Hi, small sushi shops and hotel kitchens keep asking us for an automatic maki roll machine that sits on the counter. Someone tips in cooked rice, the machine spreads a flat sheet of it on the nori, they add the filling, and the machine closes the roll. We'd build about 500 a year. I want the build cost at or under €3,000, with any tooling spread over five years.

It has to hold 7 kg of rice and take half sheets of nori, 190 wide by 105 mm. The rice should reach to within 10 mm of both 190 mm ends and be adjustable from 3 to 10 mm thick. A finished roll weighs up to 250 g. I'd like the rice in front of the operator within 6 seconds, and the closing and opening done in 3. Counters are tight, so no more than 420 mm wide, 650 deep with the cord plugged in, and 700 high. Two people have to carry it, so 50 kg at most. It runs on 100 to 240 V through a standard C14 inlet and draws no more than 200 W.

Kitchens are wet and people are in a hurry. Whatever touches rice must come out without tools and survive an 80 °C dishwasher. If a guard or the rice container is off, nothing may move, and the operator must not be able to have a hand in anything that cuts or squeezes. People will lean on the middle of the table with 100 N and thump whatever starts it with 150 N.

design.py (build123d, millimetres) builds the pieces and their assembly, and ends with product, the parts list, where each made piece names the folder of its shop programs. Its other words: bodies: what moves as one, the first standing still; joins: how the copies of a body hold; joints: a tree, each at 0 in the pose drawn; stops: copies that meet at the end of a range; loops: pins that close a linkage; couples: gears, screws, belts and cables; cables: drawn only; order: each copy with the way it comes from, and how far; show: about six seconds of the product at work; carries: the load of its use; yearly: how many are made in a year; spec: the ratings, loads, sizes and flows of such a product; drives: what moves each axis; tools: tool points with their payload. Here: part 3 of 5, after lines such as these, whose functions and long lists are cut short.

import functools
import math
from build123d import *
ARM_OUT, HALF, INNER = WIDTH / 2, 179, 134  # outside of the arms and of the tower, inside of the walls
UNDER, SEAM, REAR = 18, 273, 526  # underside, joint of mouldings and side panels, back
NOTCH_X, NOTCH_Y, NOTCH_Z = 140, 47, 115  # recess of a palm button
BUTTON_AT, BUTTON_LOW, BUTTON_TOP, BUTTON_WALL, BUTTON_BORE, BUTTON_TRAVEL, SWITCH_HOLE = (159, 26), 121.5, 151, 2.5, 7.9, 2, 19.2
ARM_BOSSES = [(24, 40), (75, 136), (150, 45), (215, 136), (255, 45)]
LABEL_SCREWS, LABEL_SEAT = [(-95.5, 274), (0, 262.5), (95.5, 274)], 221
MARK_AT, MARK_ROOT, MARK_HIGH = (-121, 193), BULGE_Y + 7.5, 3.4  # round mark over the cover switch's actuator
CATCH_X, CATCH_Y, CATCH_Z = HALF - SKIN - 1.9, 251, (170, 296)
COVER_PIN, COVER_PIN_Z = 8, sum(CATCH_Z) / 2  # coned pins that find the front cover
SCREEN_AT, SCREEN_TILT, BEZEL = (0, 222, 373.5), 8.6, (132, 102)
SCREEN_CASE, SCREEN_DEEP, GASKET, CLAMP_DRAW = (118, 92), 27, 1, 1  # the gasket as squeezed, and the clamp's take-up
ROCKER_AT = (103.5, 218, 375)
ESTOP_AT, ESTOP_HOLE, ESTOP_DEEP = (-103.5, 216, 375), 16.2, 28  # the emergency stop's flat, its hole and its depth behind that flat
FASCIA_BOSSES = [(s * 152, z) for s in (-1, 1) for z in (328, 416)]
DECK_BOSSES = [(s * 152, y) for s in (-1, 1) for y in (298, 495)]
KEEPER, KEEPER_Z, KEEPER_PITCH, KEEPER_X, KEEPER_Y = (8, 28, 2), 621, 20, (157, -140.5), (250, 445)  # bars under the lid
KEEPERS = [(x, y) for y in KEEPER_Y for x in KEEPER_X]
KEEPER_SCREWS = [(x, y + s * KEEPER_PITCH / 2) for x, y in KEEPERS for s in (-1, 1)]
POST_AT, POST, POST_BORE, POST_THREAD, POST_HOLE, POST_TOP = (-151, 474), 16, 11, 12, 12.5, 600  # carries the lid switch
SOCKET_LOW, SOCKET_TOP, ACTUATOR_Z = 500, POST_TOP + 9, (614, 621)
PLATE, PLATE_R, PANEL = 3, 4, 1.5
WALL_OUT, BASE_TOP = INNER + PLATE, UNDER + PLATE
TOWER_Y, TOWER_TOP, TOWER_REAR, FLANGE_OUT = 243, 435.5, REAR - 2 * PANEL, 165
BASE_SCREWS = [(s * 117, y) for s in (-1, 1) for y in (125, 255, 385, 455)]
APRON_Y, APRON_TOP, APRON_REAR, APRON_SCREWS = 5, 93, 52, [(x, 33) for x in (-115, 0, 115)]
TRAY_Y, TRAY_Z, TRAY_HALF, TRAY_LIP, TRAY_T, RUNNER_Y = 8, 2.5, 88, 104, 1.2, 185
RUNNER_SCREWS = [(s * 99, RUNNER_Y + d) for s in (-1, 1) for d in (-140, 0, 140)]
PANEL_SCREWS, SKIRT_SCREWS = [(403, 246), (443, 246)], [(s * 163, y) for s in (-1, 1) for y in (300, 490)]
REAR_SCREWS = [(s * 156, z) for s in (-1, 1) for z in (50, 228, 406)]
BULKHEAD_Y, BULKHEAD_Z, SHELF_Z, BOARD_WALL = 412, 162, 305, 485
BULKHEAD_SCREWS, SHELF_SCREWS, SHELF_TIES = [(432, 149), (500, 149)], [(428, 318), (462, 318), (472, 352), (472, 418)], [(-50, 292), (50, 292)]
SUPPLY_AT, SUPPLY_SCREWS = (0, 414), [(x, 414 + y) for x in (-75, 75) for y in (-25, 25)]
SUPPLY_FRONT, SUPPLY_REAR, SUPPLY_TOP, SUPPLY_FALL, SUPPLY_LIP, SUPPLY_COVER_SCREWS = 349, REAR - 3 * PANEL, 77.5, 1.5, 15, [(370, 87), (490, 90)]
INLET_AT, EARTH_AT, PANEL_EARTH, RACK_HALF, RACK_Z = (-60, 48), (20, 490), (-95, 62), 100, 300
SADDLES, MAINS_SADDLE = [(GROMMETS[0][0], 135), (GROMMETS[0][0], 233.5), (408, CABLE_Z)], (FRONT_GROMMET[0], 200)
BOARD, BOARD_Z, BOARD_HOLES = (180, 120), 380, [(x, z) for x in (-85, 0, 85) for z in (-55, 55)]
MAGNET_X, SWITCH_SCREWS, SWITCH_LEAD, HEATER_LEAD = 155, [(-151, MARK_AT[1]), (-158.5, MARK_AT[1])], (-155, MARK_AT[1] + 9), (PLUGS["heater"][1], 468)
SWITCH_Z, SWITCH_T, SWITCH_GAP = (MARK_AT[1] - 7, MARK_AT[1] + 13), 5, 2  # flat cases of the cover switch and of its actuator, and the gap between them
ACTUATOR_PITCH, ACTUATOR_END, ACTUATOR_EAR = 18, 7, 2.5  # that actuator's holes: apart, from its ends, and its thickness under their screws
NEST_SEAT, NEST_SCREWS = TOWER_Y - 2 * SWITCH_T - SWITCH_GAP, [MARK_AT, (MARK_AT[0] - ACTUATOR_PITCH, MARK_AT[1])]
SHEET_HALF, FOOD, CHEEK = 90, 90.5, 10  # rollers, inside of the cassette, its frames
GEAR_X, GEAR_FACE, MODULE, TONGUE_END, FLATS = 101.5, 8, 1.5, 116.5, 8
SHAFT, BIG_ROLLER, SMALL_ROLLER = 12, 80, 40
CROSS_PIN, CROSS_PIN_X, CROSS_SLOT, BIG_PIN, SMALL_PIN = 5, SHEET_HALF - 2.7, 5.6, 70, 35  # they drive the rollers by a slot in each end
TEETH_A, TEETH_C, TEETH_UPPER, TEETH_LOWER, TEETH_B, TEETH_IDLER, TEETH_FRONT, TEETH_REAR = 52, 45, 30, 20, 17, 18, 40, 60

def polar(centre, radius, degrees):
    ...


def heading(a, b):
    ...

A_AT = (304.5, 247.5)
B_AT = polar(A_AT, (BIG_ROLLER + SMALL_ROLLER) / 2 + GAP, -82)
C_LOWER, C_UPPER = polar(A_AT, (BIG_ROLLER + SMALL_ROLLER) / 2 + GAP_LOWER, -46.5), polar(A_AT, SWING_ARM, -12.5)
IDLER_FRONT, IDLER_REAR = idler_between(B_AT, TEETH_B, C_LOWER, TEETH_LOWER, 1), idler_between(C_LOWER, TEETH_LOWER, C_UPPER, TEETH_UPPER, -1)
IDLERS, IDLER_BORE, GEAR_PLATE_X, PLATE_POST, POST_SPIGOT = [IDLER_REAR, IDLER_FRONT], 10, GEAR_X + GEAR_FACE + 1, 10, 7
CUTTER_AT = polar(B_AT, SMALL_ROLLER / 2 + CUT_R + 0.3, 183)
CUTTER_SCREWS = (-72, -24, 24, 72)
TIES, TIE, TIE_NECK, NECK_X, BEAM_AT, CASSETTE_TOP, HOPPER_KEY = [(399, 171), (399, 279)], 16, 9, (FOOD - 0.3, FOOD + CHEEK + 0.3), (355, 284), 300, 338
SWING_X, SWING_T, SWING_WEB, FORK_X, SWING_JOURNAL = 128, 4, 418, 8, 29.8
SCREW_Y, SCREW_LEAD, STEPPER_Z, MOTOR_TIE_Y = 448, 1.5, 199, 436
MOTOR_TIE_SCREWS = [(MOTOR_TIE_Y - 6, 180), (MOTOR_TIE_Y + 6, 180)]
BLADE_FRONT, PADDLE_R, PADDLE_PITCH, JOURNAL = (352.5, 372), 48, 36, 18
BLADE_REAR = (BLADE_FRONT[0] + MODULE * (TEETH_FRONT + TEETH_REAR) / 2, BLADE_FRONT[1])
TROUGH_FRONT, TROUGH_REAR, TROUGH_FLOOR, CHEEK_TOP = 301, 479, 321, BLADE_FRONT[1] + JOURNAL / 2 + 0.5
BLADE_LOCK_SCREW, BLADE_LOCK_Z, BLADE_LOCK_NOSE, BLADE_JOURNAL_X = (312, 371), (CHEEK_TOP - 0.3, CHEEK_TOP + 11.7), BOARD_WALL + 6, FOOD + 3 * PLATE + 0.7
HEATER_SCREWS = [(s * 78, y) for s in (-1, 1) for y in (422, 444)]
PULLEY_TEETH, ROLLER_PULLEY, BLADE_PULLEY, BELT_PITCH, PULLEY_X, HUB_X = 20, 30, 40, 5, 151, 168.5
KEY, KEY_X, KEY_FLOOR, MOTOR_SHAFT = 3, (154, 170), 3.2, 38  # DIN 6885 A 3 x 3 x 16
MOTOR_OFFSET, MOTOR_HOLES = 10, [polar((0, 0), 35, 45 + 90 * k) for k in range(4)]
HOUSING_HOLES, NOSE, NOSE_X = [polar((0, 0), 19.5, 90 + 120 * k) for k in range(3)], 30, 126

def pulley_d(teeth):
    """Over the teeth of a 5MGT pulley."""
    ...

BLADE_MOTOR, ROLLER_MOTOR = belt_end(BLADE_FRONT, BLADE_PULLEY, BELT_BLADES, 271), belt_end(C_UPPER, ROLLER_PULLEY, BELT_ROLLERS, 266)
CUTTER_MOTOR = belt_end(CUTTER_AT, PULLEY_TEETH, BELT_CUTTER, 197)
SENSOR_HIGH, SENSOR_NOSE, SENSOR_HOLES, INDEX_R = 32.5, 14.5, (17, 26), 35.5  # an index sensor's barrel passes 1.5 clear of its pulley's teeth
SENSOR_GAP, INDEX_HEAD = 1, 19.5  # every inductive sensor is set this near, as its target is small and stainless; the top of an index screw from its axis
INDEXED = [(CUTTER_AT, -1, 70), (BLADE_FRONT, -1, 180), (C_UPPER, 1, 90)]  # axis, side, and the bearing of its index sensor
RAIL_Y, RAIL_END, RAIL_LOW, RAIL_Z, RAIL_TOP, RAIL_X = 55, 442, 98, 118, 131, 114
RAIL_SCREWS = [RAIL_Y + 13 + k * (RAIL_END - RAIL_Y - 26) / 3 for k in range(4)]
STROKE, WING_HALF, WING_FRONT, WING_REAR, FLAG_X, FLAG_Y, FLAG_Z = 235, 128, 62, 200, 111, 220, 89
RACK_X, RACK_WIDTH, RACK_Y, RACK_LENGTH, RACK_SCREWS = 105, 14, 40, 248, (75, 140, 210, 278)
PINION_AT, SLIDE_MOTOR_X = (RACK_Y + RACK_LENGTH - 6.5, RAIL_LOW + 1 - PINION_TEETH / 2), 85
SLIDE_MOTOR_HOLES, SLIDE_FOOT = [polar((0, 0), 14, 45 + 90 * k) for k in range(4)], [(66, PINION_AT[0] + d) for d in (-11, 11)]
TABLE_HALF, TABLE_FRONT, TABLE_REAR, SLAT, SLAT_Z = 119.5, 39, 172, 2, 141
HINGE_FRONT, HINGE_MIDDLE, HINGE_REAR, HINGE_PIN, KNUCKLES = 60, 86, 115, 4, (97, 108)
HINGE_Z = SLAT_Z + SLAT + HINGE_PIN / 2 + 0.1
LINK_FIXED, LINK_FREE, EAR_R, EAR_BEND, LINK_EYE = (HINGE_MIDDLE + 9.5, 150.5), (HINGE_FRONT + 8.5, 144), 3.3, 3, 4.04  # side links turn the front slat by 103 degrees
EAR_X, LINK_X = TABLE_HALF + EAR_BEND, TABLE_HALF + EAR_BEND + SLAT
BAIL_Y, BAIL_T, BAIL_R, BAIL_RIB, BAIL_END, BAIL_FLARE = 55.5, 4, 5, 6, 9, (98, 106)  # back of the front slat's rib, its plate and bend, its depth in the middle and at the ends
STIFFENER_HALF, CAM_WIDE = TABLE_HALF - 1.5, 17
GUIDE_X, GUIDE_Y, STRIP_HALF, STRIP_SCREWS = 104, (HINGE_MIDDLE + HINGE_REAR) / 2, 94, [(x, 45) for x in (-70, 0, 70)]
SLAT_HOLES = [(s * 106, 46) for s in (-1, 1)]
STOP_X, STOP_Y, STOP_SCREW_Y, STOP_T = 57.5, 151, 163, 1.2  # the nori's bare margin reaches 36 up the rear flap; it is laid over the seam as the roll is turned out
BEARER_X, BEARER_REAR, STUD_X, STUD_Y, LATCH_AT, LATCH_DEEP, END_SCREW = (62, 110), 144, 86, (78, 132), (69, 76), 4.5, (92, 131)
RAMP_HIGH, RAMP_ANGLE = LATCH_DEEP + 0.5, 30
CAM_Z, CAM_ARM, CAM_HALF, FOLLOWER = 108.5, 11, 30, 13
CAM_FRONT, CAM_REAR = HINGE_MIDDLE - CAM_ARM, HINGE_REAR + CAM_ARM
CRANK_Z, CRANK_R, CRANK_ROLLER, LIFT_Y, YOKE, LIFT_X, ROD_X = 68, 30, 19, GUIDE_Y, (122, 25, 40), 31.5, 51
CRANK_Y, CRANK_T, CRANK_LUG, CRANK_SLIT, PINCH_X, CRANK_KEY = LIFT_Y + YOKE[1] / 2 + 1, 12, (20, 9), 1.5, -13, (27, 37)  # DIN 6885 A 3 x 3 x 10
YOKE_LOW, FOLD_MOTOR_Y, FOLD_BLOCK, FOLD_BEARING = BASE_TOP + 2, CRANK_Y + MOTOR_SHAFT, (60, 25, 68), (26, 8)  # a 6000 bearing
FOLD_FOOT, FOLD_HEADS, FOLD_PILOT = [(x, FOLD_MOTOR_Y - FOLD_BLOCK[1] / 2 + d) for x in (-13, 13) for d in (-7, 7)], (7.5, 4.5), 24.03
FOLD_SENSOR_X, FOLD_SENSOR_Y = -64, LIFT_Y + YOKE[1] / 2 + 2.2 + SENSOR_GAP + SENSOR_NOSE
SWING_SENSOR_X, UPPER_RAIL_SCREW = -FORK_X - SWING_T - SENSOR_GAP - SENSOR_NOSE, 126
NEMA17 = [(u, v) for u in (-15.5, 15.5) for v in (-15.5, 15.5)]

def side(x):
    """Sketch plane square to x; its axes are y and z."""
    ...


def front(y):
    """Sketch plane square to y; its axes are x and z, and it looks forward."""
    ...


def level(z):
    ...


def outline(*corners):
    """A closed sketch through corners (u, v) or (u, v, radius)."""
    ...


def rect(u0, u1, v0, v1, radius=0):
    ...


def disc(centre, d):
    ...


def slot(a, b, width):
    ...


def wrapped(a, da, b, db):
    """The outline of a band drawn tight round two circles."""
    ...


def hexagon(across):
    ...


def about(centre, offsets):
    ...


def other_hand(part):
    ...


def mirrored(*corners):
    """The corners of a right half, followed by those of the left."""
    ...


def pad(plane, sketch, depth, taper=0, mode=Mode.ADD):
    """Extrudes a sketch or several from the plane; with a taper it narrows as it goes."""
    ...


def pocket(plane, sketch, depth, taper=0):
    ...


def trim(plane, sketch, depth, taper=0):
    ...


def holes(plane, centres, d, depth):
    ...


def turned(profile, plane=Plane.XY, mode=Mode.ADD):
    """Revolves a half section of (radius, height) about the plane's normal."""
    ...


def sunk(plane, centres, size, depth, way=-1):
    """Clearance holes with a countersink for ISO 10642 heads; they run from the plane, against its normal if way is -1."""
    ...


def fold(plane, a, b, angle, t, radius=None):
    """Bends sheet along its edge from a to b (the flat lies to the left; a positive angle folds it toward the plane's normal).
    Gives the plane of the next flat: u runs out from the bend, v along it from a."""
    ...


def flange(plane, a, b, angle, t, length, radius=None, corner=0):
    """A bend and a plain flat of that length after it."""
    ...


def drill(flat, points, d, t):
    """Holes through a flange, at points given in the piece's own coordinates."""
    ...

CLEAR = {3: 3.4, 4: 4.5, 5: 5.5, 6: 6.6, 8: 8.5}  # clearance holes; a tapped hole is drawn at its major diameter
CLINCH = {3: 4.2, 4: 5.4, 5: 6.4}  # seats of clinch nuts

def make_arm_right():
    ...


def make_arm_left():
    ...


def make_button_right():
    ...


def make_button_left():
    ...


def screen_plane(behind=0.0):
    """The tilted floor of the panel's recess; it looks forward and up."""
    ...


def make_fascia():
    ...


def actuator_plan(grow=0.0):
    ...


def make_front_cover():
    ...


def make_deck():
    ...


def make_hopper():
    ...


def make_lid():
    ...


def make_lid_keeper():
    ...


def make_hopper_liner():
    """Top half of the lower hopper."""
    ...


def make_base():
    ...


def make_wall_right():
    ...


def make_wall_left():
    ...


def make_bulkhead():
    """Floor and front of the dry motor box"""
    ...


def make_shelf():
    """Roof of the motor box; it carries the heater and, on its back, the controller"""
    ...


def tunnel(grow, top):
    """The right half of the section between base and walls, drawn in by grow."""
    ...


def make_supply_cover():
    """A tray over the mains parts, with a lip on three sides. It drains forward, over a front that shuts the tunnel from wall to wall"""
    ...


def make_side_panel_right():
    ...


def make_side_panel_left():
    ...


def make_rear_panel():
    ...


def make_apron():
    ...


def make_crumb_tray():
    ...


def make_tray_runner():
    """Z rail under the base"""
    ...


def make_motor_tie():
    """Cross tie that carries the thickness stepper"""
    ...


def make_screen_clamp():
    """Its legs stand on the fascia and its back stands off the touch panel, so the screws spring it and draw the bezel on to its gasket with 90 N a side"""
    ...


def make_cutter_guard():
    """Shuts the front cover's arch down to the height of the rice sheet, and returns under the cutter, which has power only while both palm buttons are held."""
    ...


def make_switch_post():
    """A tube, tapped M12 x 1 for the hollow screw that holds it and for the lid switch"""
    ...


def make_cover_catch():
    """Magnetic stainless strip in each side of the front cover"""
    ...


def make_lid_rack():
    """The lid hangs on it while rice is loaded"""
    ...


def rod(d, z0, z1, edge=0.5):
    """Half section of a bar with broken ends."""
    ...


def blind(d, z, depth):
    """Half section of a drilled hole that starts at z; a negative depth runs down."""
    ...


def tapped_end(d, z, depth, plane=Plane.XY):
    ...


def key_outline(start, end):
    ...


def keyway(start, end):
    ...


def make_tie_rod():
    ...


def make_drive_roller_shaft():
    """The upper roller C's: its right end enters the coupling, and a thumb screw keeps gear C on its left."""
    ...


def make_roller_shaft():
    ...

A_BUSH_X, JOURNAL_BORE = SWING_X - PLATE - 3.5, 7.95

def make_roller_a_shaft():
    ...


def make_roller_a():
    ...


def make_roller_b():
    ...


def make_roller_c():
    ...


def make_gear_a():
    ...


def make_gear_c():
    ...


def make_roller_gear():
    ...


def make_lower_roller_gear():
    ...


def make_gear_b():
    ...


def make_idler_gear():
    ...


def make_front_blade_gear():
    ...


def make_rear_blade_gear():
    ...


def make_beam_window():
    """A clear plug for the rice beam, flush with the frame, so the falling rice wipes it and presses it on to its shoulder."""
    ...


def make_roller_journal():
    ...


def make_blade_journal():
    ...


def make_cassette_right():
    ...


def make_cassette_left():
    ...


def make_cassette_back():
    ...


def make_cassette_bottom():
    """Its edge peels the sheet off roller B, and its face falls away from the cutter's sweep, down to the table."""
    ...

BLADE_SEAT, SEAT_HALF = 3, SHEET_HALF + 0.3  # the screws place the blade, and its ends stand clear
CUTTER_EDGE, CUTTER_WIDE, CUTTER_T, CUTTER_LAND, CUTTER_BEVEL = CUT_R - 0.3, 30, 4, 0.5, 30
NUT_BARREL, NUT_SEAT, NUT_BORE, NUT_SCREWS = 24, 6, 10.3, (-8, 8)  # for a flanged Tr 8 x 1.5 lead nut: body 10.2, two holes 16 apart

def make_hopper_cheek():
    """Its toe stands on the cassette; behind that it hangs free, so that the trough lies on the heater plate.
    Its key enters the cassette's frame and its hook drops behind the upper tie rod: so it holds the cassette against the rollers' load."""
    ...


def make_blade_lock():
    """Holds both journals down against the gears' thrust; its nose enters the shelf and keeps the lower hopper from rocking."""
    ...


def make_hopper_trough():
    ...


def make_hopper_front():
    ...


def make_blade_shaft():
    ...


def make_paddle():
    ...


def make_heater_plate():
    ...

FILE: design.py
# ================================================================ folding table
def slat(y0, y1, inner, hinged, lift=0.0):
    """A slat between two hinge lines or free edges, with its knuckles rolled up: the inner pair runs on the pins, the outer grips them."""
    deck, (k0, k1), h = level(SLAT_Z + lift), KNUCKLES, TABLE_HALF
    ends = []
    for y, way, curled in ((y0, 1, hinged[0]), (y1, -1, hinged[1])):
        edge, notch = y + way * 0.2, y + way * (HINGE_Z - SLAT_Z + 0.5)
        if not curled:
            ends.append([(h, y, 8)])
        elif inner:
            ends.append([(k0, edge), (k0, y), (k1, y), (k1, notch), (h, notch)])
        else:
            ends.append([(k0 - 0.4, edge), (k0 - 0.4, notch), (k1 + 0.25, notch), (k1 + 0.25, y), (h, y)])
    pad(deck, outline(*mirrored(*ends[0], *reversed(ends[1]))), SLAT)
    u0, u1 = KNUCKLES if inner else (k1 + 0.25, h)
    for a, b in ((u0, u1), (-u1, -u0)):
        if hinged[0]:
            fold(deck, (a, y0), (b, y0), 270, SLAT, HINGE_Z - SLAT_Z - SLAT - lift)
        if hinged[1]:
            fold(deck, (b, y1), (a, y1), 270, SLAT, HINGE_Z - SLAT_Z - SLAT - lift)
    return deck


def make_front_slat():
    with BuildPart() as plate:
        deck = slat(TABLE_FRONT, HINGE_FRONT, True, (False, True))
        holes(deck, STRIP_SCREWS, 3, SLAT)
        holes(deck, SLAT_HOLES, 3.2, SLAT)
    return plate.part


def make_link_bail():
    """A rib on edge under the front slat, whose ends are bent back as the levers that the side links push"""
    (y, z), (near, far), face = LINK_FREE, BAIL_FLARE, front(BAIL_Y)
    half, low, root = LINK_X - BAIL_T - BAIL_R, SLAT_Z - BAIL_END, BAIL_Y + BAIL_R
    lever = outline((root, low), (y + EAR_R, low, 2), (y + EAR_R, z + EAR_R, 3), (y - EAR_R, z + EAR_R, 2), (root + 2, SLAT_Z, 2), (root, SLAT_Z))
    with BuildPart() as bail:
        pad(face, outline(*mirrored((near, SLAT_Z - BAIL_RIB, 10), (far, low, 10), (half, low), (half, SLAT_Z))), BAIL_T)
        for s, a, b in ((1, (half, low), (half, SLAT_Z)), (-1, (-half, SLAT_Z), (-half, low))):
            fold(face, a, b, -90, BAIL_T, BAIL_R)
            pad(side(s * LINK_X), lever, -s * BAIL_T)
            holes(side(s * LINK_X), [LINK_FREE], 3, -s * BAIL_T)
    return bail.part


def make_middle_slat():
    with BuildPart() as plate:
        slat(HINGE_FRONT, HINGE_MIDDLE, False, (True, True), 0.1)
    return plate.part


def make_fixed_slat():
    (y, z), y0, y1, root = LINK_FIXED, LINK_FIXED[0] - 4.5, LINK_FIXED[0] + 4.5, SLAT_Z + SLAT + EAR_BEND
    with BuildPart() as plate:
        deck = slat(HINGE_MIDDLE, HINGE_REAR, True, (True, True))
        for s, a, b in ((1, (TABLE_HALF, y0), (TABLE_HALF, y1)), (-1, (-TABLE_HALF, y1), (-TABLE_HALF, y0))):  # ears for the side links
            fold(deck, a, b, 90, SLAT, EAR_BEND)
            pad(side(s * EAR_X), outline((y0, root), (y1, root), (y1, z + EAR_R, 4), (y0, z + EAR_R, 4)), s * SLAT)
            holes(side(s * EAR_X), [LINK_FIXED], 3, s * SLAT)
        holes(deck, [(s * GUIDE_X, GUIDE_Y + d) for s in (-1, 1) for d in (-5, 5)], CLEAR[3], SLAT)
    return plate.part


def make_rear_flap():
    with BuildPart() as plate:
        deck = slat(HINGE_REAR, TABLE_REAR, False, (True, False), 0.1)
        holes(deck, [(s * 100, TABLE_REAR - 15) for s in (-1, 1)], 20, SLAT)  # finger holes
        holes(deck, [(s * STOP_X, STOP_SCREW_Y) for s in (-1, 1)], 3, SLAT)
    return plate.part


def make_side_link():
    span = math.dist(LINK_FIXED, LINK_FREE)
    with BuildPart() as link:
        pad(level(0), slot((0, 0), (span, 0), 2 * EAR_R + 0.2), SLAT)
        holes(level(0), [(0, 0), (span, 0)], LINK_EYE, SLAT)
    return link.part


STIFFENER_Z = SLAT_Z + 0.1 - SLAT


def make_slat_stiffener():
    """Doubles a lifting slat from knuckle to knuckle, against the roll's pressure"""
    with BuildPart() as strip:
        pad(level(0), rect(-STIFFENER_HALF, STIFFENER_HALF, -CAM_WIDE / 2, CAM_WIDE / 2, 2), SLAT)
    return strip.part


def make_cam_bracket():
    top, half, edge, drop = level(-2), CAM_HALF - 4, CAM_WIDE / 2, STIFFENER_Z - CAM_Z
    with BuildPart() as bracket:
        pad(top, rect(-half, half, -edge, edge), 2)
        for a, b in (((half, -edge), (half, edge)), ((-half, edge), (-half, -edge))):
            leg = fold(top, a, b, -90, 2)
            pad(leg, outline((0, 0), (drop + 2, 2, 5.5), (drop + 2, CAM_WIDE - 2, 5.5), (0, CAM_WIDE)), 2)
            drill(leg, [(0, 0, -drop)], 4.1, 2)
    return bracket.part


def make_cam_bar():
    with BuildPart() as bar:
        turned(rod(SHAFT, 2 - CAM_HALF, CAM_HALF - 2))
        for s in (-1, 1):
            tapped_end(4, s * (CAM_HALF - 2), -s * 11)
    return bar.part


STRIP_SECTION = about((TABLE_FRONT, SLAT_Z), [(-1, -3), (12, -3), (12, 0), (0, 0), (0, 6), (-3, 6), (-3, 3)])  # out of 15 x 10 bar; its bevel closes on the rear flap


def make_edge_strip():
    with BuildPart() as strip:
        pad(side(-STRIP_HALF), outline(*STRIP_SECTION), 2 * STRIP_HALF)
        holes(level(SLAT_Z), STRIP_SCREWS, CLEAR[3], -3)
    return strip.part


def make_nori_guide():
    with BuildPart() as guide:
        pad(level(0), rect(-8.5, 8.5, -10, 10, 2.5), 6)
        sunk(level(6), [(0, -5), (0, 5)], 3, 7)
    return guide.part


def make_nori_stop():
    deck, x0, x1, y0, y1 = level(0), STOP_X - 6.5, STOP_X + 6.5, STOP_Y + 2 * STOP_T, TABLE_REAR + 5
    with BuildPart() as stop:
        pad(deck, outline(*mirrored((x0, y1 - 9, 2), (x0, y0), (x1, y0), (x1, y1, 2))), STOP_T)
        for a, b in ((x0, x1), (-x1, -x0)):
            flange(deck, (a, y0), (b, y0), 90, STOP_T, 6.5, corner=2.5)
        flange(deck, (44, y1), (-44, y1), 90, STOP_T, 3.5, corner=1.5)
        pocket(deck, [slot((s * STOP_X, STOP_SCREW_Y - 4), (s * STOP_X, STOP_SCREW_Y), CLEAR[3]) for s in (-1, 1)], STOP_T)
    return stop.part


def make_bearer_right():
    low = RAIL_Z + PLATE
    with BuildPart() as bearer:
        pad(level(low), rect(*BEARER_X, WING_FRONT, BEARER_REAR), SLAT_Z - low)
        pocket(side(BEARER_X[0]), outline((BEARER_REAR, low), (BEARER_REAR, low + RAMP_HIGH), (BEARER_REAR - RAMP_HIGH / math.tan(math.radians(RAMP_ANGLE)), low)), BEARER_X[1] - BEARER_X[0])  # rides over the latch
        pocket(level(SLAT_Z), [rect(*BEARER_X, WING_FRONT, HINGE_MIDDLE), rect(*BEARER_X, HINGE_REAR, BEARER_REAR)], -SLAT)  # the stiffeners lie on these steps
        for d in (-5, 5):
            tapped_end(3, 0, -11, Plane((GUIDE_X, GUIDE_Y + d, SLAT_Z)))
        for y in STUD_Y:
            tapped_end(4, 0, 11, Plane((STUD_X, y, low)))
        turned(blind(4.6, 0, 7), Plane((*LATCH_AT, low)), Mode.SUBTRACT)
        tapped_end(5, 0, 13, Plane((END_SCREW[0], WING_FRONT, END_SCREW[1]), z_dir=(0, 1, 0)))
    return bearer.part


def make_bearer_left():
    return other_hand(make_bearer_right())


def make_table_stop():
    """End plate of a bearer; it meets the carriage's front edge as the table goes in."""
    with BuildPart() as plate:
        pad(front(0), rect(-30, 5.5, -12.5, 9, 2), SLAT)
        holes(front(0), [(0, 0)], CLEAR[5], SLAT)
    return plate.part


# ================================================================ fold lifter
YOKE_TOP, PIN_Z = YOKE_LOW + YOKE[2], CRANK_Z - CRANK_R
HORNS, GROOVE_DEEP, YOKE_BORE, BOARD_SEAT = (CAM_REAR - LIFT_Y - 2.5, 59), 7.5, 10.3, 82  # the yoke grows by 0.15 when warm
HORN_BEVEL, LIP_SET_BACK = 3.5, 2  # the horns lean away from the rising slats' stiffeners


def make_lift_yoke():
    wide, thick, _ = YOKE
    with BuildPart() as yoke:
        pad(front(thick / 2), rect(-wide / 2 - 10, wide / 2, YOKE_LOW, YOKE_TOP), thick)
        pocket(front(thick / 2), slot((-CRANK_R - 0.5, PIN_Z), (1, PIN_Z), CRANK_ROLLER + 0.1), thick)  # on one side only, so the crank cannot run back past home
        holes(level(YOKE_LOW), [(-ROD_X, 0), (ROD_X, 0)], YOKE_BORE, YOKE[2])
        for s in (-1, 1):
            tapped_end(5, 0, -14, Plane((s * (LIFT_X + 6), 0, YOKE_TOP)))
        tapped_end(4, 0, -11, Plane((FOLD_SENSOR_X, thick / 2, BASE_TOP + SENSOR_HIGH), z_dir=(0, 1, 0)))  # a screw head for the home sensor
    return yoke.part


def make_lift_board():
    """Two horns with a groove that the cam bearings pass through as the table slides, and that lifts and lowers them."""
    (near, far), half, gap, lip = HORNS, YOKE[1] / 2 + 0.05, FOLLOWER / 2 + 0.1, HORNS[0] + LIP_SET_BACK
    with BuildPart() as board:
        pad(side(LIFT_X), outline(*mirrored((half, YOKE_TOP), (half, 48, 1), (half + 10, 48, 3), (far, 96, 5), (far, CAM_Z + 12, 2), (near + HORN_BEVEL, CAM_Z + 12, 4), (near, CAM_Z, 10), (near, BOARD_SEAT, 4))), 12)
        holes(side(LIFT_X), [(s * (half - 1.5), YOKE_TOP - 1.5) for s in (-1, 1)], 6.5, 12)  # corner reliefs
        pocket(side(LIFT_X), outline(*mirrored((near - 1, CAM_Z - gap - 1), (near + 1.5, CAM_Z - gap), (far - 2, CAM_Z - gap), (far + 1, CAM_Z - gap - 1), (far + 1, CAM_Z + gap + 1), (far - 2, CAM_Z + gap), (lip + 1.5, CAM_Z + gap), (lip - 1, CAM_Z + gap + 1))), GROOVE_DEEP)
        holes(level(YOKE_TOP - 1), [(LIFT_X + 6, 0)], CLEAR[5], 30)
    return board.part


def make_guide_rod():
    with BuildPart() as post:
        turned(rod(10, 0, 82))
        tapped_end(5, 0, 13)
    return post.part


def crank_blank():
    (long, half), middle = CRANK_LUG, (PINCH_X, CRANK_T / 2)
    with BuildPart() as crank:
        pad(level(0), wrapped((0, 0), 24, (CRANK_R, 0), 15), CRANK_T)
        pad(level(0), rect(-long, 0, -half, half, 2), CRANK_T)
        holes(level(0), [(0, 0)], 10, CRANK_T)
        holes(level(0), [(CRANK_R, 0)], 6, CRANK_T)
        holes(front(half), [middle], 5, 2 * half)
        holes(front(half), [middle], CLEAR[5], half)
    return crank.part


def make_crank():
    """Keyed, and slit so that its screw clamps it on the shaft without play."""
    with BuildPart() as crank:
        add(crank_blank())
        pocket(level(0), rect(0, KEY_FLOOR + KEY + 0.2, -KEY / 2, KEY / 2), CRANK_T)
        pocket(level(0), rect(-CRANK_LUG[0], 0, -CRANK_SLIT / 2, CRANK_SLIT / 2), CRANK_T)
    return crank.part


# ================================================================ bought parts
def shank(d, length):
    return [(d / 2, 0), (d / 2, 0.12 * d - length), (0.38 * d, -length), (0, -length)]


@functools.cache
def screw(kind, d, length):
    with BuildPart() as part:
        if kind == "ISO4762":
            r, top = {3: 2.75, 4: 3.5, 5: 4.25}[d], d
            turned([(0, top), (r - 0.1 * d, top), (r, top - 0.1 * d), (r, 0), *shank(d, length)])
        elif kind == "ISO7380":
            r, top = 0.95 * d, 0.55 * d
            turned([(0, top), (0.55 * d, top, 0.4 * d), (r, 0.09 * d), (r, 0), *shank(d, length)])
        elif kind == "ISO10642":
            top = 0
            turned([(0, 0), (1.12 * d, 0), (d / 2, -0.62 * d), *shank(d, length)[1:]])
        elif kind == "ISO7050":
            top = 0
            turned([(0, 0), (4.05, 0), (d / 2, d / 2 - 4.05), (d / 2, 0.8 * d - length), (0.4, -length), (0, -length)])
        elif kind == "ISO4026":
            top = 0
            turned([(0, 0), *shank(d, length)])
        else:
            r, top = {2.9: (2.75, 2.4), 3: (2.8, 2.4), 4: (4, 3.1), 4.2: (4, 3.5), 5: (4.75, 3.7)}[d]
            point = [(d / 2, 0), (d / 2, 0.8 * d - length), (0.4, -length), (0, -length)] if kind in ("TAPPING", "ONE-WAY") else shank(d, length)
            turned([(0, top), (r, top, 0.55 * top), (r, 0), *point])
        if kind == "ONE-WAY":
            pocket(level(top), rect(-r, r, -0.14 * d, 0.14 * d), -0.3 * d)  # the ramps that throw a driver out backward are left off
        elif kind in ("ISO7045", "ISO7050", "TAPPING"):
            pocket(level(top), rect(-0.5 * d, 0.5 * d, -0.11 * d, 0.11 * d), -0.42 * d)
            pocket(level(top), rect(-0.11 * d, 0.11 * d, -0.5 * d, 0.5 * d), -0.42 * d)
        else:
            pocket(level(top), hexagon((0.75 if kind == "ISO4762" else 0.55) * d), -0.4 * d)
    return part.part


@functools.cache
def ring(bore, outside, width):
    with BuildPart() as part:
        turned([(bore / 2, 0), (outside / 2, 0), (outside / 2, width), (bore / 2, width)])
    return part.part


@functools.cache
def pin(d, length):
    with BuildPart() as part:
        turned(rod(d, 0, length, 0.2))
    return part.part


@functools.cache
def nut(d, across, high):
    with BuildPart() as part:
        pad(level(0), hexagon(across), high)
        holes(level(0), [(0, 0)], d, high)
    return part.part


@functools.cache
def headed(head, high, shoulder, long, d, length):
    """A shoulder screw or, with no shoulder, a knurled thumb screw; z = 0 is the face that bears on the work."""
    with BuildPart() as part:
        neck = [(shoulder / 2, long), (shoulder / 2, 0)] if long else []
        turned([(0, long + high), (head / 2 - 0.4, long + high), (head / 2, long + high - 0.4), (head / 2, long), *neck, *shank(d, length)])
        if long:
            pocket(level(long + high), hexagon(0.6 * d), -0.6 * high)
    return part.part


def clinch_nut(d, outside, high):
    with BuildPart() as part:
        turned([(d / 2, -0.9), (CLINCH[d] / 2, -0.9), (CLINCH[d] / 2, 0), (outside / 2, 0), (outside / 2, high), (d / 2, high)])
    return part.part


def e_clip():
    with BuildPart() as part:
        add(ring(8, 16, 1))
        pocket(level(0), outline((0, -3.4), (9, -3.8), (9, 3.8), (0, 3.4)), 1)
    return part.part


def foot():
    with BuildPart() as part:
        turned([(0, 0), (10, 0, 2), (12, UNDER), (4, UNDER), (4, UNDER + 15), (0, UNDER + 15)])
    return part.part


def hex_standoff():
    with BuildPart() as part:
        pad(level(0), hexagon(7), 40)
        turned([(0, 0), *shank(4, 4)])
        holes(level(40), [(0, 0)], 4, -10)
    return part.part


def wire_saddle():
    """Keeps the leads in a side bay off the belts and pulleys."""
    with BuildPart() as part:
        turned([(0, 11.5), (4, 11.5), (4, 0), *shank(4, PLATE)])
        pad(front(2.5), rect(-4.75, 4.75, 11, 40, 2), 5)
        pocket(front(2.5), rect(-3.25, 3.25, 12.5, 38.6, 1), 5)
    return part.part


def grommet():
    with BuildPart() as part:
        pad(level(0), slot((-14, 0), (14, 0), 15), PLATE)
        for z, lip in ((-1.5, 16.2), (PLATE, 19)):
            pad(level(z), slot((-14, 0), (14, 0), lip), 1.5)
        pocket(level(-2), slot((-14, 0), (14, 0), 11), 8)
    return part.part


def lead_grommet(bore, sheet):
    with BuildPart() as part:
        turned([(bore / 2, -1.2), (5.1, -1.2), (5.1, 0), (4.5, 0), (4.5, sheet), (6, sheet), (6, sheet + 1.2), (bore / 2, sheet + 1.2)])
    return part.part


def cover_seal():
    """A bead along the supply cover's front, on the base and up both walls."""
    top = SUPPLY_TOP - 2 * PANEL - 1
    with BuildPart() as part:
        pad(front(SUPPLY_FRONT), outline(*mirrored(*tunnel(0, top))), 3)
        pocket(front(SUPPLY_FRONT), outline(*mirrored(*tunnel(3.5, top + 1))), 3)
    return part.part


def panel_gasket():
    """Drawn at its free thickness of 1.5."""
    (w, h), (inner_w, inner_h) = BEZEL, SCREEN_CASE
    with BuildPart() as part:
        pad(level(0), rect(0.5 - w / 2, w / 2 - 0.5, 0.5 - h / 2, h / 2 - 0.5, 4.5), -1.5)
        pocket(level(0), rect(-inner_w / 2, inner_w / 2, -inner_h / 2, inner_h / 2, 2), -1.5)
    return part.part


def gearmotor():
    """60 mm frame with a parallel gearhead; the shaft is the z axis."""
    with BuildPart() as part:
        pad(level(0), rect(MOTOR_OFFSET - 30, MOTOR_OFFSET + 30, -30, 30, 4), -52)
        pad(level(-52), disc((MOTOR_OFFSET, 0), 58), -46)
        pad(level(0), disc((0, 0), 24), 3)
        holes(level(3), [(0, 0)], 10.05, -33)
        holes(level(0), about((MOTOR_OFFSET, 0), MOTOR_HOLES), 4, -12)
    return part.part


def motor_shaft(d, inside, outside, flat, key=None):
    with BuildPart() as part:
        turned(rod(d, -inside, outside))
        if key:
            keyway(*key)
        if flat:
            pocket(level(outside), rect(-d, d, d / 2 - 0.5, d), -flat)
    return part.part


def stepper(gearbox, length, fixing):
    """NEMA 17, with a planetary gearbox of that length in front."""
    with BuildPart() as part:
        pad(level(-gearbox), rect(-21, 21, -21, 21, 4), -length)
        if gearbox:
            pad(level(0), disc((0, 0), 36), -gearbox)
        pad(level(0), disc((0, 0), 22), 2)
        holes(level(2), [(0, 0)], 8.05, -27)
        holes(level(0), fixing, 3, -6)
    return part.part


def pulley(teeth, flanged=False):
    """5MGT, for a belt 9 wide. Only the motors' pulleys have flanges, so a belt slides on over the driven one."""
    hub, r = HUB_X - PULLEY_X, pulley_d(teeth) / 2
    rim = [(r + 2.2, 1), (r + 2.2, 2), (r, 2), (r, 12), (r + 2.2, 12), (r + 2.2, 13)] if flanged else [(r, 1), (r, 13)]
    with BuildPart() as part:
        turned([(5, 0), (6.5, 0), (6.5, 1), *rim, (11, 13), (11, hub + 4), (5, hub + 4)])
        holes(level(1 + flanged), [polar((0, 0), r - 0.6, 360 * k / teeth) for k in range(teeth)], 3.1, 12 - 2 * flanged)
        pocket(level(0), rect(-KEY / 2, KEY / 2, -KEY_FLOOR - KEY - 0.2, 0), hub + 4)
        holes(front(0), [(0, hub)], 5, -12)
    return part.part


def parallel_key(start, end):
    with BuildPart() as part:
        pad(front(-KEY_FLOOR), key_outline(start, end), KEY)
    return part.part


def belt(driven, teeth, motor):
    """Its teeth are not drawn"""
    with BuildPart() as part:
        pad(side(-4.5), wrapped(driven, pulley_d(teeth) + 3.4, motor, pulley_d(PULLEY_TEETH) + 3.4), 9)
        pocket(side(-4.5), wrapped(driven, pulley_d(teeth), motor, pulley_d(PULLEY_TEETH)), 9)
    return part.part


def lead_nut():
    with BuildPart() as part:
        turned([(4, -3.5), (11, -3.5), (11, 0), (5.1, 0), (5.1, 10), (4, 10)])
        trim(level(-3.5), rect(-5.25, 5.25, -12, 12), 13.5)
        holes(level(0), [(0, y) for y in NUT_SCREWS], CLEAR[3], -3.5)
    return part.part


def cover_pin():
    with BuildPart() as part:
        turned([(0, 12), (1, 12), (COVER_PIN / 2, 5), (COVER_PIN / 2, 0), *shank(5, 5)])
    return part.part


def lid_switch():
    with BuildPart() as part:
        turned([(0, 7.5), (4.5, 7.5), (POST / 2, 2), (POST / 2, 0), *shank(POST_THREAD, 22)])
    return part.part


def lid_actuator():
    with BuildPart() as part:
        turned([(3, 0), (8, 0, 1), (8, 7), (1.6, 7), (1.6, 3), (3, 3)])
    return part.part


def hollow_screw():
    with BuildPart() as part:
        pad(level(0), hexagon(17), 6)
        turned([(0, 0), *shank(POST_THREAD, 20)])
        holes(level(6), [(0, 0)], 6, -26)
    return part.part


def swing_bush():
    with BuildPart() as part:
        turned([(15.05, -SWING_T), (16.1, -SWING_T), (16.1, 0), (19, 0), (19, 1), (15.05, 1)])
    return part.part


def latch_body():
    """M6 indexing plunger; z = 0 is the carriage's underside."""
    with BuildPart() as part:
        pad(level(0), disc((0, 0), 6), PLATE)
        pad(level(0), hexagon(10), -4)
        holes(level(PLATE), [(0, 0)], 4.05, -8)
    return part.part


def latch_pin():
    """Its sprung pin, with the pull loop."""
    with BuildPart() as part:
        turned(rod(4, -7.7, PLATE + LATCH_DEEP))
        with BuildLine() as loop:
            FilletPolyline((0, 0, -5.7), (13, 0, -5.7), (13, 0, -12.5), (-13, 0, -12.5), (-13, 0, -8), radius=3)
        with BuildSketch(Plane((0, 0, -5.7), z_dir=(1, 0, 0))):
            Circle(1.25)
        sweep(path=loop.wire())
    return part.part


def push_switch():
    with BuildPart() as part:
        turned([(4.05, 2), (10, 2), (11, 1), (11, 0), (9.5, 0), (9.5, -14), (8, -14), (8, -28), (0, -28), (0, -10), (4.05, -10)])
    return part.part


def touch_panel():
    (w, h), (case_w, case_h) = BEZEL, SCREEN_CASE
    with BuildPart() as part:
        pad(level(0), rect(-w / 2, w / 2, -h / 2, h / 2, 5), 5)
        chamfer(part.faces().sort_by(Axis.Z)[-1].edges(), 1)
        pad(level(0), rect(-case_w / 2, case_w / 2, -case_h / 2, case_h / 2, 2), -SCREEN_DEEP)
        pocket(level(5), rect(-47.5, 47.5, -26.5, 27), -1.5)
        holes(level(-SCREEN_DEEP), [(-40, 0), (40, 0)], 4, 8)
    return part.part


def block(u0, u1, v0, v1, z0, z1, radius=0):
    with BuildPart() as part:
        pad(level(z0), rect(u0, u1, v0, v1, radius), z1 - z0)
    return part.part


def rocker_case():
    with BuildPart() as part:
        pad(level(0), rect(-7.5, 7.5, -15.7, 15.7, 1), 2)
        pad(level(0), rect(-5.5, 5.5, -13.7, 13.7), -19)
        pad(side(-3), [outline((s * 13.7, -1.85), (s * 14.3, -1.85), (s * 13.7, -8)) for s in (-1, 1)], 6)  # snap arms
        pocket(level(2), rect(-4.8, 4.8, -11.2, 11.2), -9)
    return part.part

def rocker():
    with BuildPart() as part:
        pad(side(-4.75), outline((-10.3, -2), (10.3, -2), (10.3, 2.6), (0, 3.2), (-10.3, 6)), 9.5)
    return part.part


def emergency_stop():
    """Its head latches when it is pushed, and a turn frees it."""
    with BuildPart() as part:
        turned([(0, 20), (14.5, 20, 2), (14.5, 12), (9, 8), (9, 2), (11, 2), (11, 0), (8, 0), (8, -14), (7.4, -14), (7.4, -ESTOP_DEEP), (0, -ESTOP_DEEP)])
    return part.part


def power_supply():
    with BuildPart() as part:
        pad(level(0), rect(-99.5, 99.5, -49, 49, 1), 38)
        pocket(level(38), rect(-60, 60, 37, 50), -20)  # terminal strip
        holes(level(0), [(x - SUPPLY_AT[0], y - SUPPLY_AT[1]) for x, y in SUPPLY_SCREWS], 4, 5)
    return part.part


def mains_inlet():
    with BuildPart() as part:
        pad(level(0), rect(-23, 23, -18, 18, 4), -3)
        pad(level(-36), rect(-14, 14, -15.8, 15.8, 2), 38)
        pocket(level(2), outline(*mirrored((12.2, -13), (12.2, -1.5), (7.5, 3.5))), -16)
        pad(level(-14), [rect(u - 1, u + 1, v - 2, v + 2) for u, v in ((-7, -7), (7, -7), (0, -3))], 13)
        holes(level(0), [(-19, 0), (19, 0)], 3, -3)
    return part.part


def earth_lug():
    with BuildPart() as part:
        pad(level(0), slot((0, 0), (10, 0), 8), 0.8)
        pad(side(7), disc((0, 2.2), 4), 9)
        holes(level(0), [(0, 0)], 4.3, 1)
    return part.part


def cover_switch():
    with BuildPart() as part:
        pad(front(TOWER_Y), rect(-163, MARK_AT[0] + 9, *SWITCH_Z, 2), SWITCH_T)
        holes(front(TOWER_Y), SWITCH_SCREWS, CLEAR[3], SWITCH_T)
    return part.part


def cover_actuator():
    """Its holes lie below its middle, so its pocket takes it only with the coding the right way round."""
    with BuildPart() as part:
        pad(front(NEST_SEAT), actuator_plan(), -SWITCH_T)
        holes(front(NEST_SEAT), NEST_SCREWS, 3.2, -SWITCH_T)
        holes(front(NEST_SEAT + ACTUATOR_EAR), NEST_SCREWS, 6.5, -SWITCH_T)
    return part.part


def heater_mat():
    with BuildPart() as part:
        pad(level(0), rect(-70, 70, 404, 450, 3), -1.5)
        pad(level(-1.5), [disc((0, 432), 16), rect(20, 40, 440, 446, 2)], -6)  # thermostat and thermal fuse
    return part.part


# ================================================================ places
UP, DOWN, RIGHT, LEFT, AHEAD, BACK = (0, 0, 1), (0, 0, -1), (1, 0, 0), (-1, 0, 0), (0, -1, 0), (0, 1, 0)
SIDES = (1, -1)  # right, then left
HANDS = ((1, 1, "right"), (2, -1, "left"))  # the copy's number, its side


def at(point, axis=UP, across=None):
    """A place whose z axis points this way."""
    return Plane(point, across or ((0, 1, 0) if abs(axis[0]) > 0.5 else (1, 0, 0)), axis).location


def along_x(centre, s, turn=0.0, x=0.0):
    """On the cross axis through centre, with z toward side s and the piece's x turned from +y toward +z."""
    return at((s * x, *centre), (s, 0, 0), (0, *polar((0, 0), 1, turn)))


def beneath(points, z=UNDER):
    return [at((x, y, z), DOWN) for x, y in points]


def outside(points, x=WALL_OUT, sides=SIDES):
    return [at((s * x, y, z), (s, 0, 0)) for s in sides for y, z in points]


def inside(points, x):
    return [at((s * x, y, z), (-s, 0, 0)) for s in SIDES for y, z in points]


def meshed(driver, teeth, turn, centre, count):
    """The turn of a wheel of count teeth that meshes with the driver."""
    line = heading(driver, centre)
    return line + 180 + 180 / count - (turn - line) * teeth / count


TURN_A = meshed(C_UPPER, TEETH_C, 0, A_AT, TEETH_A)
TURN_IDLER_REAR = meshed(C_UPPER, TEETH_UPPER, 0, IDLER_REAR, TEETH_IDLER)
TURN_C_LOWER = meshed(IDLER_REAR, TEETH_IDLER, TURN_IDLER_REAR, C_LOWER, TEETH_LOWER)
TURN_IDLER_FRONT = meshed(C_LOWER, TEETH_LOWER, TURN_C_LOWER, IDLER_FRONT, TEETH_IDLER)
TURN_B = meshed(IDLER_FRONT, TEETH_IDLER, TURN_IDLER_FRONT, B_AT, TEETH_B)
TURN_REAR = meshed(BLADE_FRONT, TEETH_FRONT, 90, BLADE_REAR, TEETH_REAR)
ROLLERS = [along_x(c, 1, turn) for c, turn in ((C_UPPER, 0), (C_LOWER, TURN_C_LOWER), (B_AT, TURN_B), (A_AT, TURN_A))]
CROSS_PINS = [p * at((-long / 2, 0, s * CROSS_PIN_X), RIGHT) for p, long in zip(ROLLERS, (*[SMALL_PIN] * 3, BIG_PIN)) for s in SIDES]
BLADES = [(BLADE_FRONT, 90, 5), (BLADE_REAR, TURN_REAR, 4)]
GEAR_SEATS = [(A_AT, -1, TURN_A), *((c, 1, t) for c, t, _ in BLADES)]  # those with a clip
PADDLES = [along_x(c, 1, turn + 45 * k, (k - (count - 1) / 2) * PADDLE_PITCH) for c, turn, count in BLADES for k in range(count)]

# Rollers, blades, cutter: each has a motor, two pulleys and a cartridge. Then the fold.
CARTRIDGES = [along_x(C_UPPER, 1), along_x(BLADE_FRONT, -1, 270), along_x(CUTTER_AT, -1, 180)]
HOUSINGS = [along_x(c, s, 90 - 90 * s) for c, s in ((C_UPPER, 1), (BLADE_FRONT, -1), (CUTTER_AT, -1), (C_UPPER, -1))]
BELT_MOTORS = [along_x(ROLLER_MOTOR, 1), along_x(BLADE_MOTOR, -1), along_x(CUTTER_MOTOR, -1)]
GEARMOTORS = [*(p * Pos(0, 0, INNER) for p in BELT_MOTORS), at((0, FOLD_MOTOR_Y, CRANK_Z), AHEAD, DOWN)]
PULLEYS = [p * Pos(0, 0, PULLEY_X) for p in CARTRIDGES + BELT_MOTORS]
ON_FLAT = [p * at((0, 4.5, HUB_X - PULLEY_X), BACK) for p in PULLEYS]
SLIDE_MOTOR, THICKNESS_MOTOR = along_x(PINION_AT, 1, 0, SLIDE_MOTOR_X), at((0, SCREW_Y, STEPPER_Z))
PINION = along_x(PINION_AT, 1, 90, RACK_X - 13)
CRANK, FOLD_SHAFT = at((0, CRANK_Y, CRANK_Z), BACK, DOWN), GEARMOTORS[3] * Rot(0, 0, 90)
FOLD_BEARING_AT, MOTOR_KEY = GEARMOTORS[3] * Pos(0, 0, FOLD_BLOCK[1] - FOLD_BEARING[1]), [x - INNER for x in KEY_X]
CRANK_SEAT, LEAD_NUT = CRANK * at((CRANK_R, 0, 0), DOWN), Pos(0, SCREW_Y, C_UPPER[1] - NUT_SEAT)
CUTTER = at((0, *CUTTER_AT), LEFT, AHEAD)
SENSOR_BRACKETS = [at((FOLD_SENSOR_X, FOLD_SENSOR_Y, BASE_TOP), UP, BACK), at((SWING_SENSOR_X, MOTOR_TIE_Y, STEPPER_Z + PLATE), UP, LEFT),
                   *(at((s * WALL_OUT, *polar(c, INDEX_R, way)), (s, 0, 0), (0, *polar((0, 0), 1, way))) for c, s, way in INDEXED)]
SENSOR_NOSES = [SENSOR_NOSE] * 2 + [INDEX_R - INDEX_HEAD - SENSOR_GAP] * len(INDEXED)
SENSORS = [*(p * at((-nose, 0, SENSOR_HIGH), RIGHT) for p, nose in zip(SENSOR_BRACKETS, SENSOR_NOSES)), *outside([(FLAG_Y, FLAG_Z), (FLAG_Y + STROKE, FLAG_Z)], FLAG_X + SENSOR_GAP, [-1])]
BEAMS = outside([BEAM_AT], INNER - 8)
SENSOR_NUTS = [*(p * at((PLATE, 0, SENSOR_HIGH), RIGHT) for p in SENSOR_BRACKETS), *outside([(FLAG_Y, FLAG_Z), (FLAG_Y + STROKE, FLAG_Z)], sides=[-1]), *outside([BEAM_AT])]
CAM_SEATS = [at((s * CAM_HALF, y, CAM_Z), (s, 0, 0)) for y in (CAM_FRONT, CAM_REAR) for s in SIDES]
SCREEN, ROCKER, ESTOP = screen_plane(-GASKET).location, at(ROCKER_AT, AHEAD), at(ESTOP_AT, AHEAD)
BUTTONS = [at((s * BUTTON_AT[0], BUTTON_AT[1], NOTCH_Z - 0.1)) for s in SIDES]
BOARD_Y, CLAMP_Z = BOARD_WALL + 8, -SCREEN_DEEP - CLAMP_DRAW - 1.5
CLINCH_NUTS = [*(at((x, y, BASE_TOP + PANEL)) for x, y in APRON_SCREWS), *inside(SUPPLY_COVER_SCREWS, INNER - PANEL), *inside(BULKHEAD_SCREWS, INNER - 2),
               *(at((x, BULKHEAD_Y + 2, z), BACK) for x, z in SHELF_TIES), *inside(SHELF_SCREWS, INNER - 2)]
SADDLE_PLACES = [*outside([MAINS_SADDLE], sides=[1]), *outside(SADDLES[:2]), *(p * Rot(0, 0, 90) for p in outside(SADDLES[2:]))]
EARTH_STUD = at((PANEL_EARTH[0], REAR - PANEL, PANEL_EARTH[1]), AHEAD, DOWN)

# Screws by what they hold: standard, diameter, length, places. z points from the work to the head.
# Set screws, cam screws and the screws of the motors, idlers and cartridges go in with threadlocker. M4 in 3 mm plate strips at twice the screw's yield load.
SCREWS = {
    "Base screw": ("ISO7380", 5, 10, beneath(BASE_SCREWS)),
    "Runner screw": ("ISO7380", 4, 6, beneath(RUNNER_SCREWS, UNDER - 1.5)),
    "Apron screw": ("ISO7380", 4, 8, beneath(APRON_SCREWS)),
    "Rod screw": ("ISO7380", 5, 12, beneath([(s * ROD_X, LIFT_Y) for s in SIDES])),
    "Floor screw": ("ISO7380", 4, 6, beneath(SLIDE_FOOT)),
    "Pedestal screw": ("ISO7380", 5, 12, beneath(FOLD_FOOT)),
    "Supply screw": ("ISO7380", 4, 12, beneath(SUPPLY_SCREWS)),
    "Bracket screw": ("ISO7380", 4, 6, [p * Pos(d, 0, PLATE) for p in SENSOR_BRACKETS for d in SENSOR_HOLES]),
    "Earth screw": ("ISO7045", 4, 5, [at((*EARTH_AT, BASE_TOP + 1.3))]),
    "Earth stud": ("ISO7045", 4, 8, [EARTH_STUD * at((0, 0, -PANEL), DOWN)]),
    "Motor screw": ("ISO4762", 4, 12, [p * Pos(u + MOTOR_OFFSET, v, PLATE) for p in GEARMOTORS[:3] for u, v in MOTOR_HOLES]),
    "Fold motor screw": ("ISO4762", 4, 30, [GEARMOTORS[3] * Pos(u + MOTOR_OFFSET, v, FOLD_BLOCK[1] - FOLD_HEADS[1]) for u, v in MOTOR_HOLES]),
    "Slide motor screw": ("ISO4762", 3, 8, [SLIDE_MOTOR * Pos(u, v, PLATE) for u, v in SLIDE_MOTOR_HOLES]),
    "Stepper screw": ("ISO7380", 3, 8, [THICKNESS_MOTOR * Pos(u, v, PLATE) for u, v in NEMA17]),
    "Lower rail screw": ("ISO4762", 5, 20, [at((s * (RAIL_X + 7), y, (RAIL_LOW + RAIL_Z) / 2), (-s, 0, 0)) for s in SIDES for y in RAIL_SCREWS]),
    "Upper rail screw": ("ISO7380", 4, 12, outside([(y, UPPER_RAIL_SCREW) for y in RAIL_SCREWS])),
    "Bulkhead screw": ("ISO7380", 4, 8, outside(BULKHEAD_SCREWS)),
    "Shelf screw": ("ISO7380", 4, 8, outside(SHELF_SCREWS) + [at((x, BULKHEAD_Y - 2, z), AHEAD) for x, z in SHELF_TIES]),
    "Motor tie screw": ("ISO7380", 4, 6, outside(MOTOR_TIE_SCREWS)),
    "Supply cover screw": ("ISO7380", 4, 8, outside(SUPPLY_COVER_SCREWS)),
    "Tie screw": ("ISO7380", 5, 12, outside(TIES)),
    "Housing screw": ("ISO4762", 4, 8, [p * Pos(u, v, WALL_OUT + 5) for p in HOUSINGS for u, v in HOUSING_HOLES]),
    "Pulley screw": ("ISO4026", 5, 6, [p * Pos(0, 0, 6) for p in ON_FLAT[3:]]),
    "Index screw": ("ISO4762", 5, 10, [p * Pos(0, 0, 10) for p in ON_FLAT[:2]]),
    "Cutter flag screw": ("ISO4762", 5, 10, [ON_FLAT[2] * Pos(0, 0, 10)]),
    "Pinion screw": ("ISO4026", 4, 6, [PINION * at((9.5, 0, 4), RIGHT)]),
    "Crank screw": ("ISO4762", 5, 20, [CRANK * at((PINCH_X, CRANK_LUG[1], CRANK_T / 2), BACK)]),
    "Idler screw": ("ISO10642", 4, 12, outside(IDLERS, GEAR_PLATE_X + PLATE, [1])),
    "Keeper screw": ("TAPPING", 2.9, 9.5, beneath(KEEPER_SCREWS, KEEPER_Z)),
    "Cam screw": ("ISO7380", 4, 16, [p * Pos(0, 0, 5.8) for p in CAM_SEATS]),
    "Lift board screw": ("ISO7380", 5, 30, [at((s * (LIFT_X + 6), LIFT_Y, BOARD_SEAT)) for s in SIDES]),
    "Lead nut screw": ("ISO7380", 3, 10, [LEAD_NUT * at((0, y, -3.5), DOWN) for y in NUT_SCREWS]),
    "Actuator screw": ("TAPPING", 2.9, 9.5, beneath([POST_AT], ACTUATOR_Z[0] + 3)),
    "Yoke flag screw": ("ISO7380", 4, 8, [at((FOLD_SENSOR_X, LIFT_Y + YOKE[1] / 2, BASE_TOP + SENSOR_HIGH), BACK)]),
    "Rack screw": ("ISO10642", 3, 12, [at((RACK_X, y, RAIL_Z + PLATE)) for y in RACK_SCREWS]),
    "Guide screw": ("ISO10642", 3, 16, [at((s * GUIDE_X, GUIDE_Y + d, SLAT_Z + SLAT + 6)) for s in SIDES for d in (-5, 5)]),
    "Strip screw": ("ISO7045", 3, 5, beneath(STRIP_SCREWS, SLAT_Z - 3)),
    "End screw": ("ISO7045", 5, 12, [at((s * END_SCREW[0], WING_FRONT - SLAT, END_SCREW[1]), AHEAD) for s in SIDES]),
    "Blade screw": ("ISO10642", 4, 12, [CUTTER * at((BLADE_SEAT + CUTTER_T, 0, z), RIGHT) for z in CUTTER_SCREWS]),
    "Heater screw": ("ISO10642", 3, 20, [at((x, y, TROUGH_FLOOR)) for x, y in HEATER_SCREWS]),
    "Board screw": ("ISO7045", 3, 8, [at((x, BOARD_Y + 1.6, BOARD_Z + z), BACK) for x, z in BOARD_HOLES]),
    "Switch screw": ("ISO7045", 3, 8, [at((x, TOWER_Y - SWITCH_T, z), AHEAD) for x, z in SWITCH_SCREWS]),
    "One-way screw": ("ONE-WAY", 2.9, 9.5, [at((x, NEST_SEAT + ACTUATOR_EAR, z), BACK) for x, z in NEST_SCREWS]),
    "Clamp screw": ("ISO7045", 4, 8, [SCREEN * at((x, 0, CLAMP_Z), DOWN) for x in (-40, 40)]),
    "Arm screw": ("ISO7050", 4.2, 38, inside(ARM_BOSSES, INNER + 0.53)),
    "Fascia screw": ("TAPPING", 4.2, 16, [at((x, TOWER_Y + PLATE, z), BACK) for x, z in FASCIA_BOSSES]),
    "Deck screw": ("TAPPING", 4.2, 16, beneath(DECK_BOSSES, TOWER_TOP - PLATE)),
    "Label screw": ("ISO7045", 3, 10, [at((x, LABEL_SEAT, z), AHEAD) for x, z in LABEL_SCREWS]),
    "Catch screw": ("ISO10642", 3, 6, outside([(CATCH_Y, z) for z in CATCH_Z], HALF - 0.3)),
    "Panel screw": ("ISO7045", 4, 8, outside(PANEL_SCREWS, HALF)),
    "Skirt screw": ("ISO7380", 4, 6, beneath(SKIRT_SCREWS, UNDER - PANEL)),
    "Rear screw": ("ISO7045", 4, 8, [at((x, REAR, z), BACK) for x, z in REAR_SCREWS]),
    "Inlet screw": ("ISO7045", 3, 5, [at((INLET_AT[0] + d, REAR, INLET_AT[1]), BACK) for d in (-19, 19)]),
}


def screws(name):
    kind, d, length, places = SCREWS[name]
    return [p * screw(kind, d, length) for p in places]


def copies(part, places):
    return [p * part for p in places]


HERE, HALF_TURN = Pos(), Rot(0, 0, 180)
RAILS = [Pos(0, (RAIL_Y + RAIL_END) / 2) * turn for turn in (HERE, HALF_TURN)]
CATCHES = [Pos(0, 0, COVER_PIN_Z) * Rot(0, turn, 0) * Pos(CATCH_X, 0, 0) for turn in (0, 180)]

if __name__ == "__main__":
    assembly = Compound(children=[
        HERE * make_base(),  # Base-1
        HERE * make_wall_right(),  # Wall right-1
        HERE * make_wall_left(),  # Wall left-1
        HERE * make_bulkhead(),  # Bulkhead-1
        HERE * make_shelf(),  # Shelf-1
        HERE * make_motor_tie(),  # Motor tie-1
        *copies(make_tie_rod(), [along_x(t, 1) for t in TIES]),  # Tie rod
        HERE * make_supply_cover(),  # Supply cover-1
        HERE * make_side_panel_right(),  # Side panel right-1
        HERE * make_side_panel_left(),  # Side panel left-1
        HERE * make_rear_panel(),  # Rear panel-1
        HERE * make_apron(),  # Apron-1
        HERE * make_crumb_tray(),  # Crumb tray-1
        *copies(make_tray_runner(), [Pos(0, RUNNER_Y) * turn for turn in (HERE, HALF_TURN)]),  # Tray runner
        Pos(0, 0, RACK_Z) * make_lid_rack(),  # Lid rack-1
        HERE * make_arm_right(),  # Arm right-1
        HERE * make_arm_left(),  # Arm left-1
        HERE * make_button_right(),  # Button right-1
        HERE * make_button_left(),  # Button left-1
        HERE * make_fascia(),  # Fascia-1
        SCREEN * Pos(0, 0, CLAMP_Z) * make_screen_clamp(),  # Screen clamp-1
        HERE * make_front_cover(),  # Front cover-1
        HERE * make_cutter_guard(),  # Cutter guard-1
        *copies(make_cover_catch(), CATCHES),  # Cover catch
        HERE * make_deck(),  # Deck-1
        Pos(*POST_AT) * make_switch_post(),  # Switch post-1
        HERE * make_hopper(),  # Hopper-1
        HERE * make_lid(),  # Lid-1
        *copies(make_lid_keeper(), [Pos(x, y, KEEPER_Z) for x, y in KEEPERS]),  # Lid keeper
        HERE * make_hopper_liner(),  # Hopper liner-1
        *copies(make_hopper_cheek(), [Pos(FOOD, 0), Pos(-FOOD - PLATE, 0)]),  # Hopper cheek
        *copies(make_blade_lock(), [Pos(FOOD + PLATE, 0), Pos(-FOOD - 2 * PLATE, 0)]),  # Blade lock
        HERE * make_hopper_trough(),  # Hopper trough-1
        HERE * make_hopper_front(),  # Hopper front-1
        HERE * make_heater_plate(),  # Heater plate-1
        *copies(make_blade_shaft(), [along_x(c, 1, turn) for c, turn, _ in BLADES]),  # Blade shaft
        *copies(make_paddle(), PADDLES),  # Paddle
        *copies(make_blade_journal(), [at((s * BLADE_JOURNAL_X, *c), (-s, 0, 0)) for c, _, _ in BLADES for s in SIDES]),  # Blade journal
        along_x(BLADE_FRONT, 1, 90, GEAR_X) * make_front_blade_gear(),  # Front blade gear-1
        along_x(BLADE_REAR, 1, TURN_REAR, GEAR_X) * make_rear_blade_gear(),  # Rear blade gear-1
        HERE * make_cassette_right(),  # Cassette right-1
        HERE * make_cassette_left(),  # Cassette left-1
        HERE * make_cassette_back(),  # Cassette back-1
        HERE * make_cassette_bottom(),  # Cassette bottom-1
        *copies(make_beam_window(), outside([BEAM_AT], 0)),  # Beam window
        ROLLERS[3] * make_roller_a(),  # Roller A-1
        ROLLERS[2] * make_roller_b(),  # Roller B-1
        *copies(make_roller_c(), ROLLERS[:2]),  # Roller C
        ROLLERS[0] * make_drive_roller_shaft(),  # Drive roller shaft-1
        *copies(make_roller_shaft(), ROLLERS[1:3]),  # Roller shaft
        ROLLERS[3] * make_roller_a_shaft(),  # Roller A shaft-1
        *copies(make_roller_journal(), outside([A_AT], A_BUSH_X)),  # Roller journal
        ROLLERS[0] * Pos(0, 0, GEAR_X) * make_roller_gear(),  # Roller gear-1
        ROLLERS[1] * Pos(0, 0, GEAR_X) * make_lower_roller_gear(),  # Lower roller gear-1
        ROLLERS[2] * Pos(0, 0, GEAR_X) * make_gear_b(),  # Gear B-1
        along_x(C_UPPER, -1, 0, GEAR_X) * make_gear_c(),  # Gear C-1
        along_x(*GEAR_SEATS[0], GEAR_X) * make_gear_a(),  # Gear A-1
        *copies(make_idler_gear(), [along_x(IDLER_REAR, 1, TURN_IDLER_REAR, GEAR_X), along_x(IDLER_FRONT, 1, TURN_IDLER_FRONT, GEAR_X)]),  # Idler gear
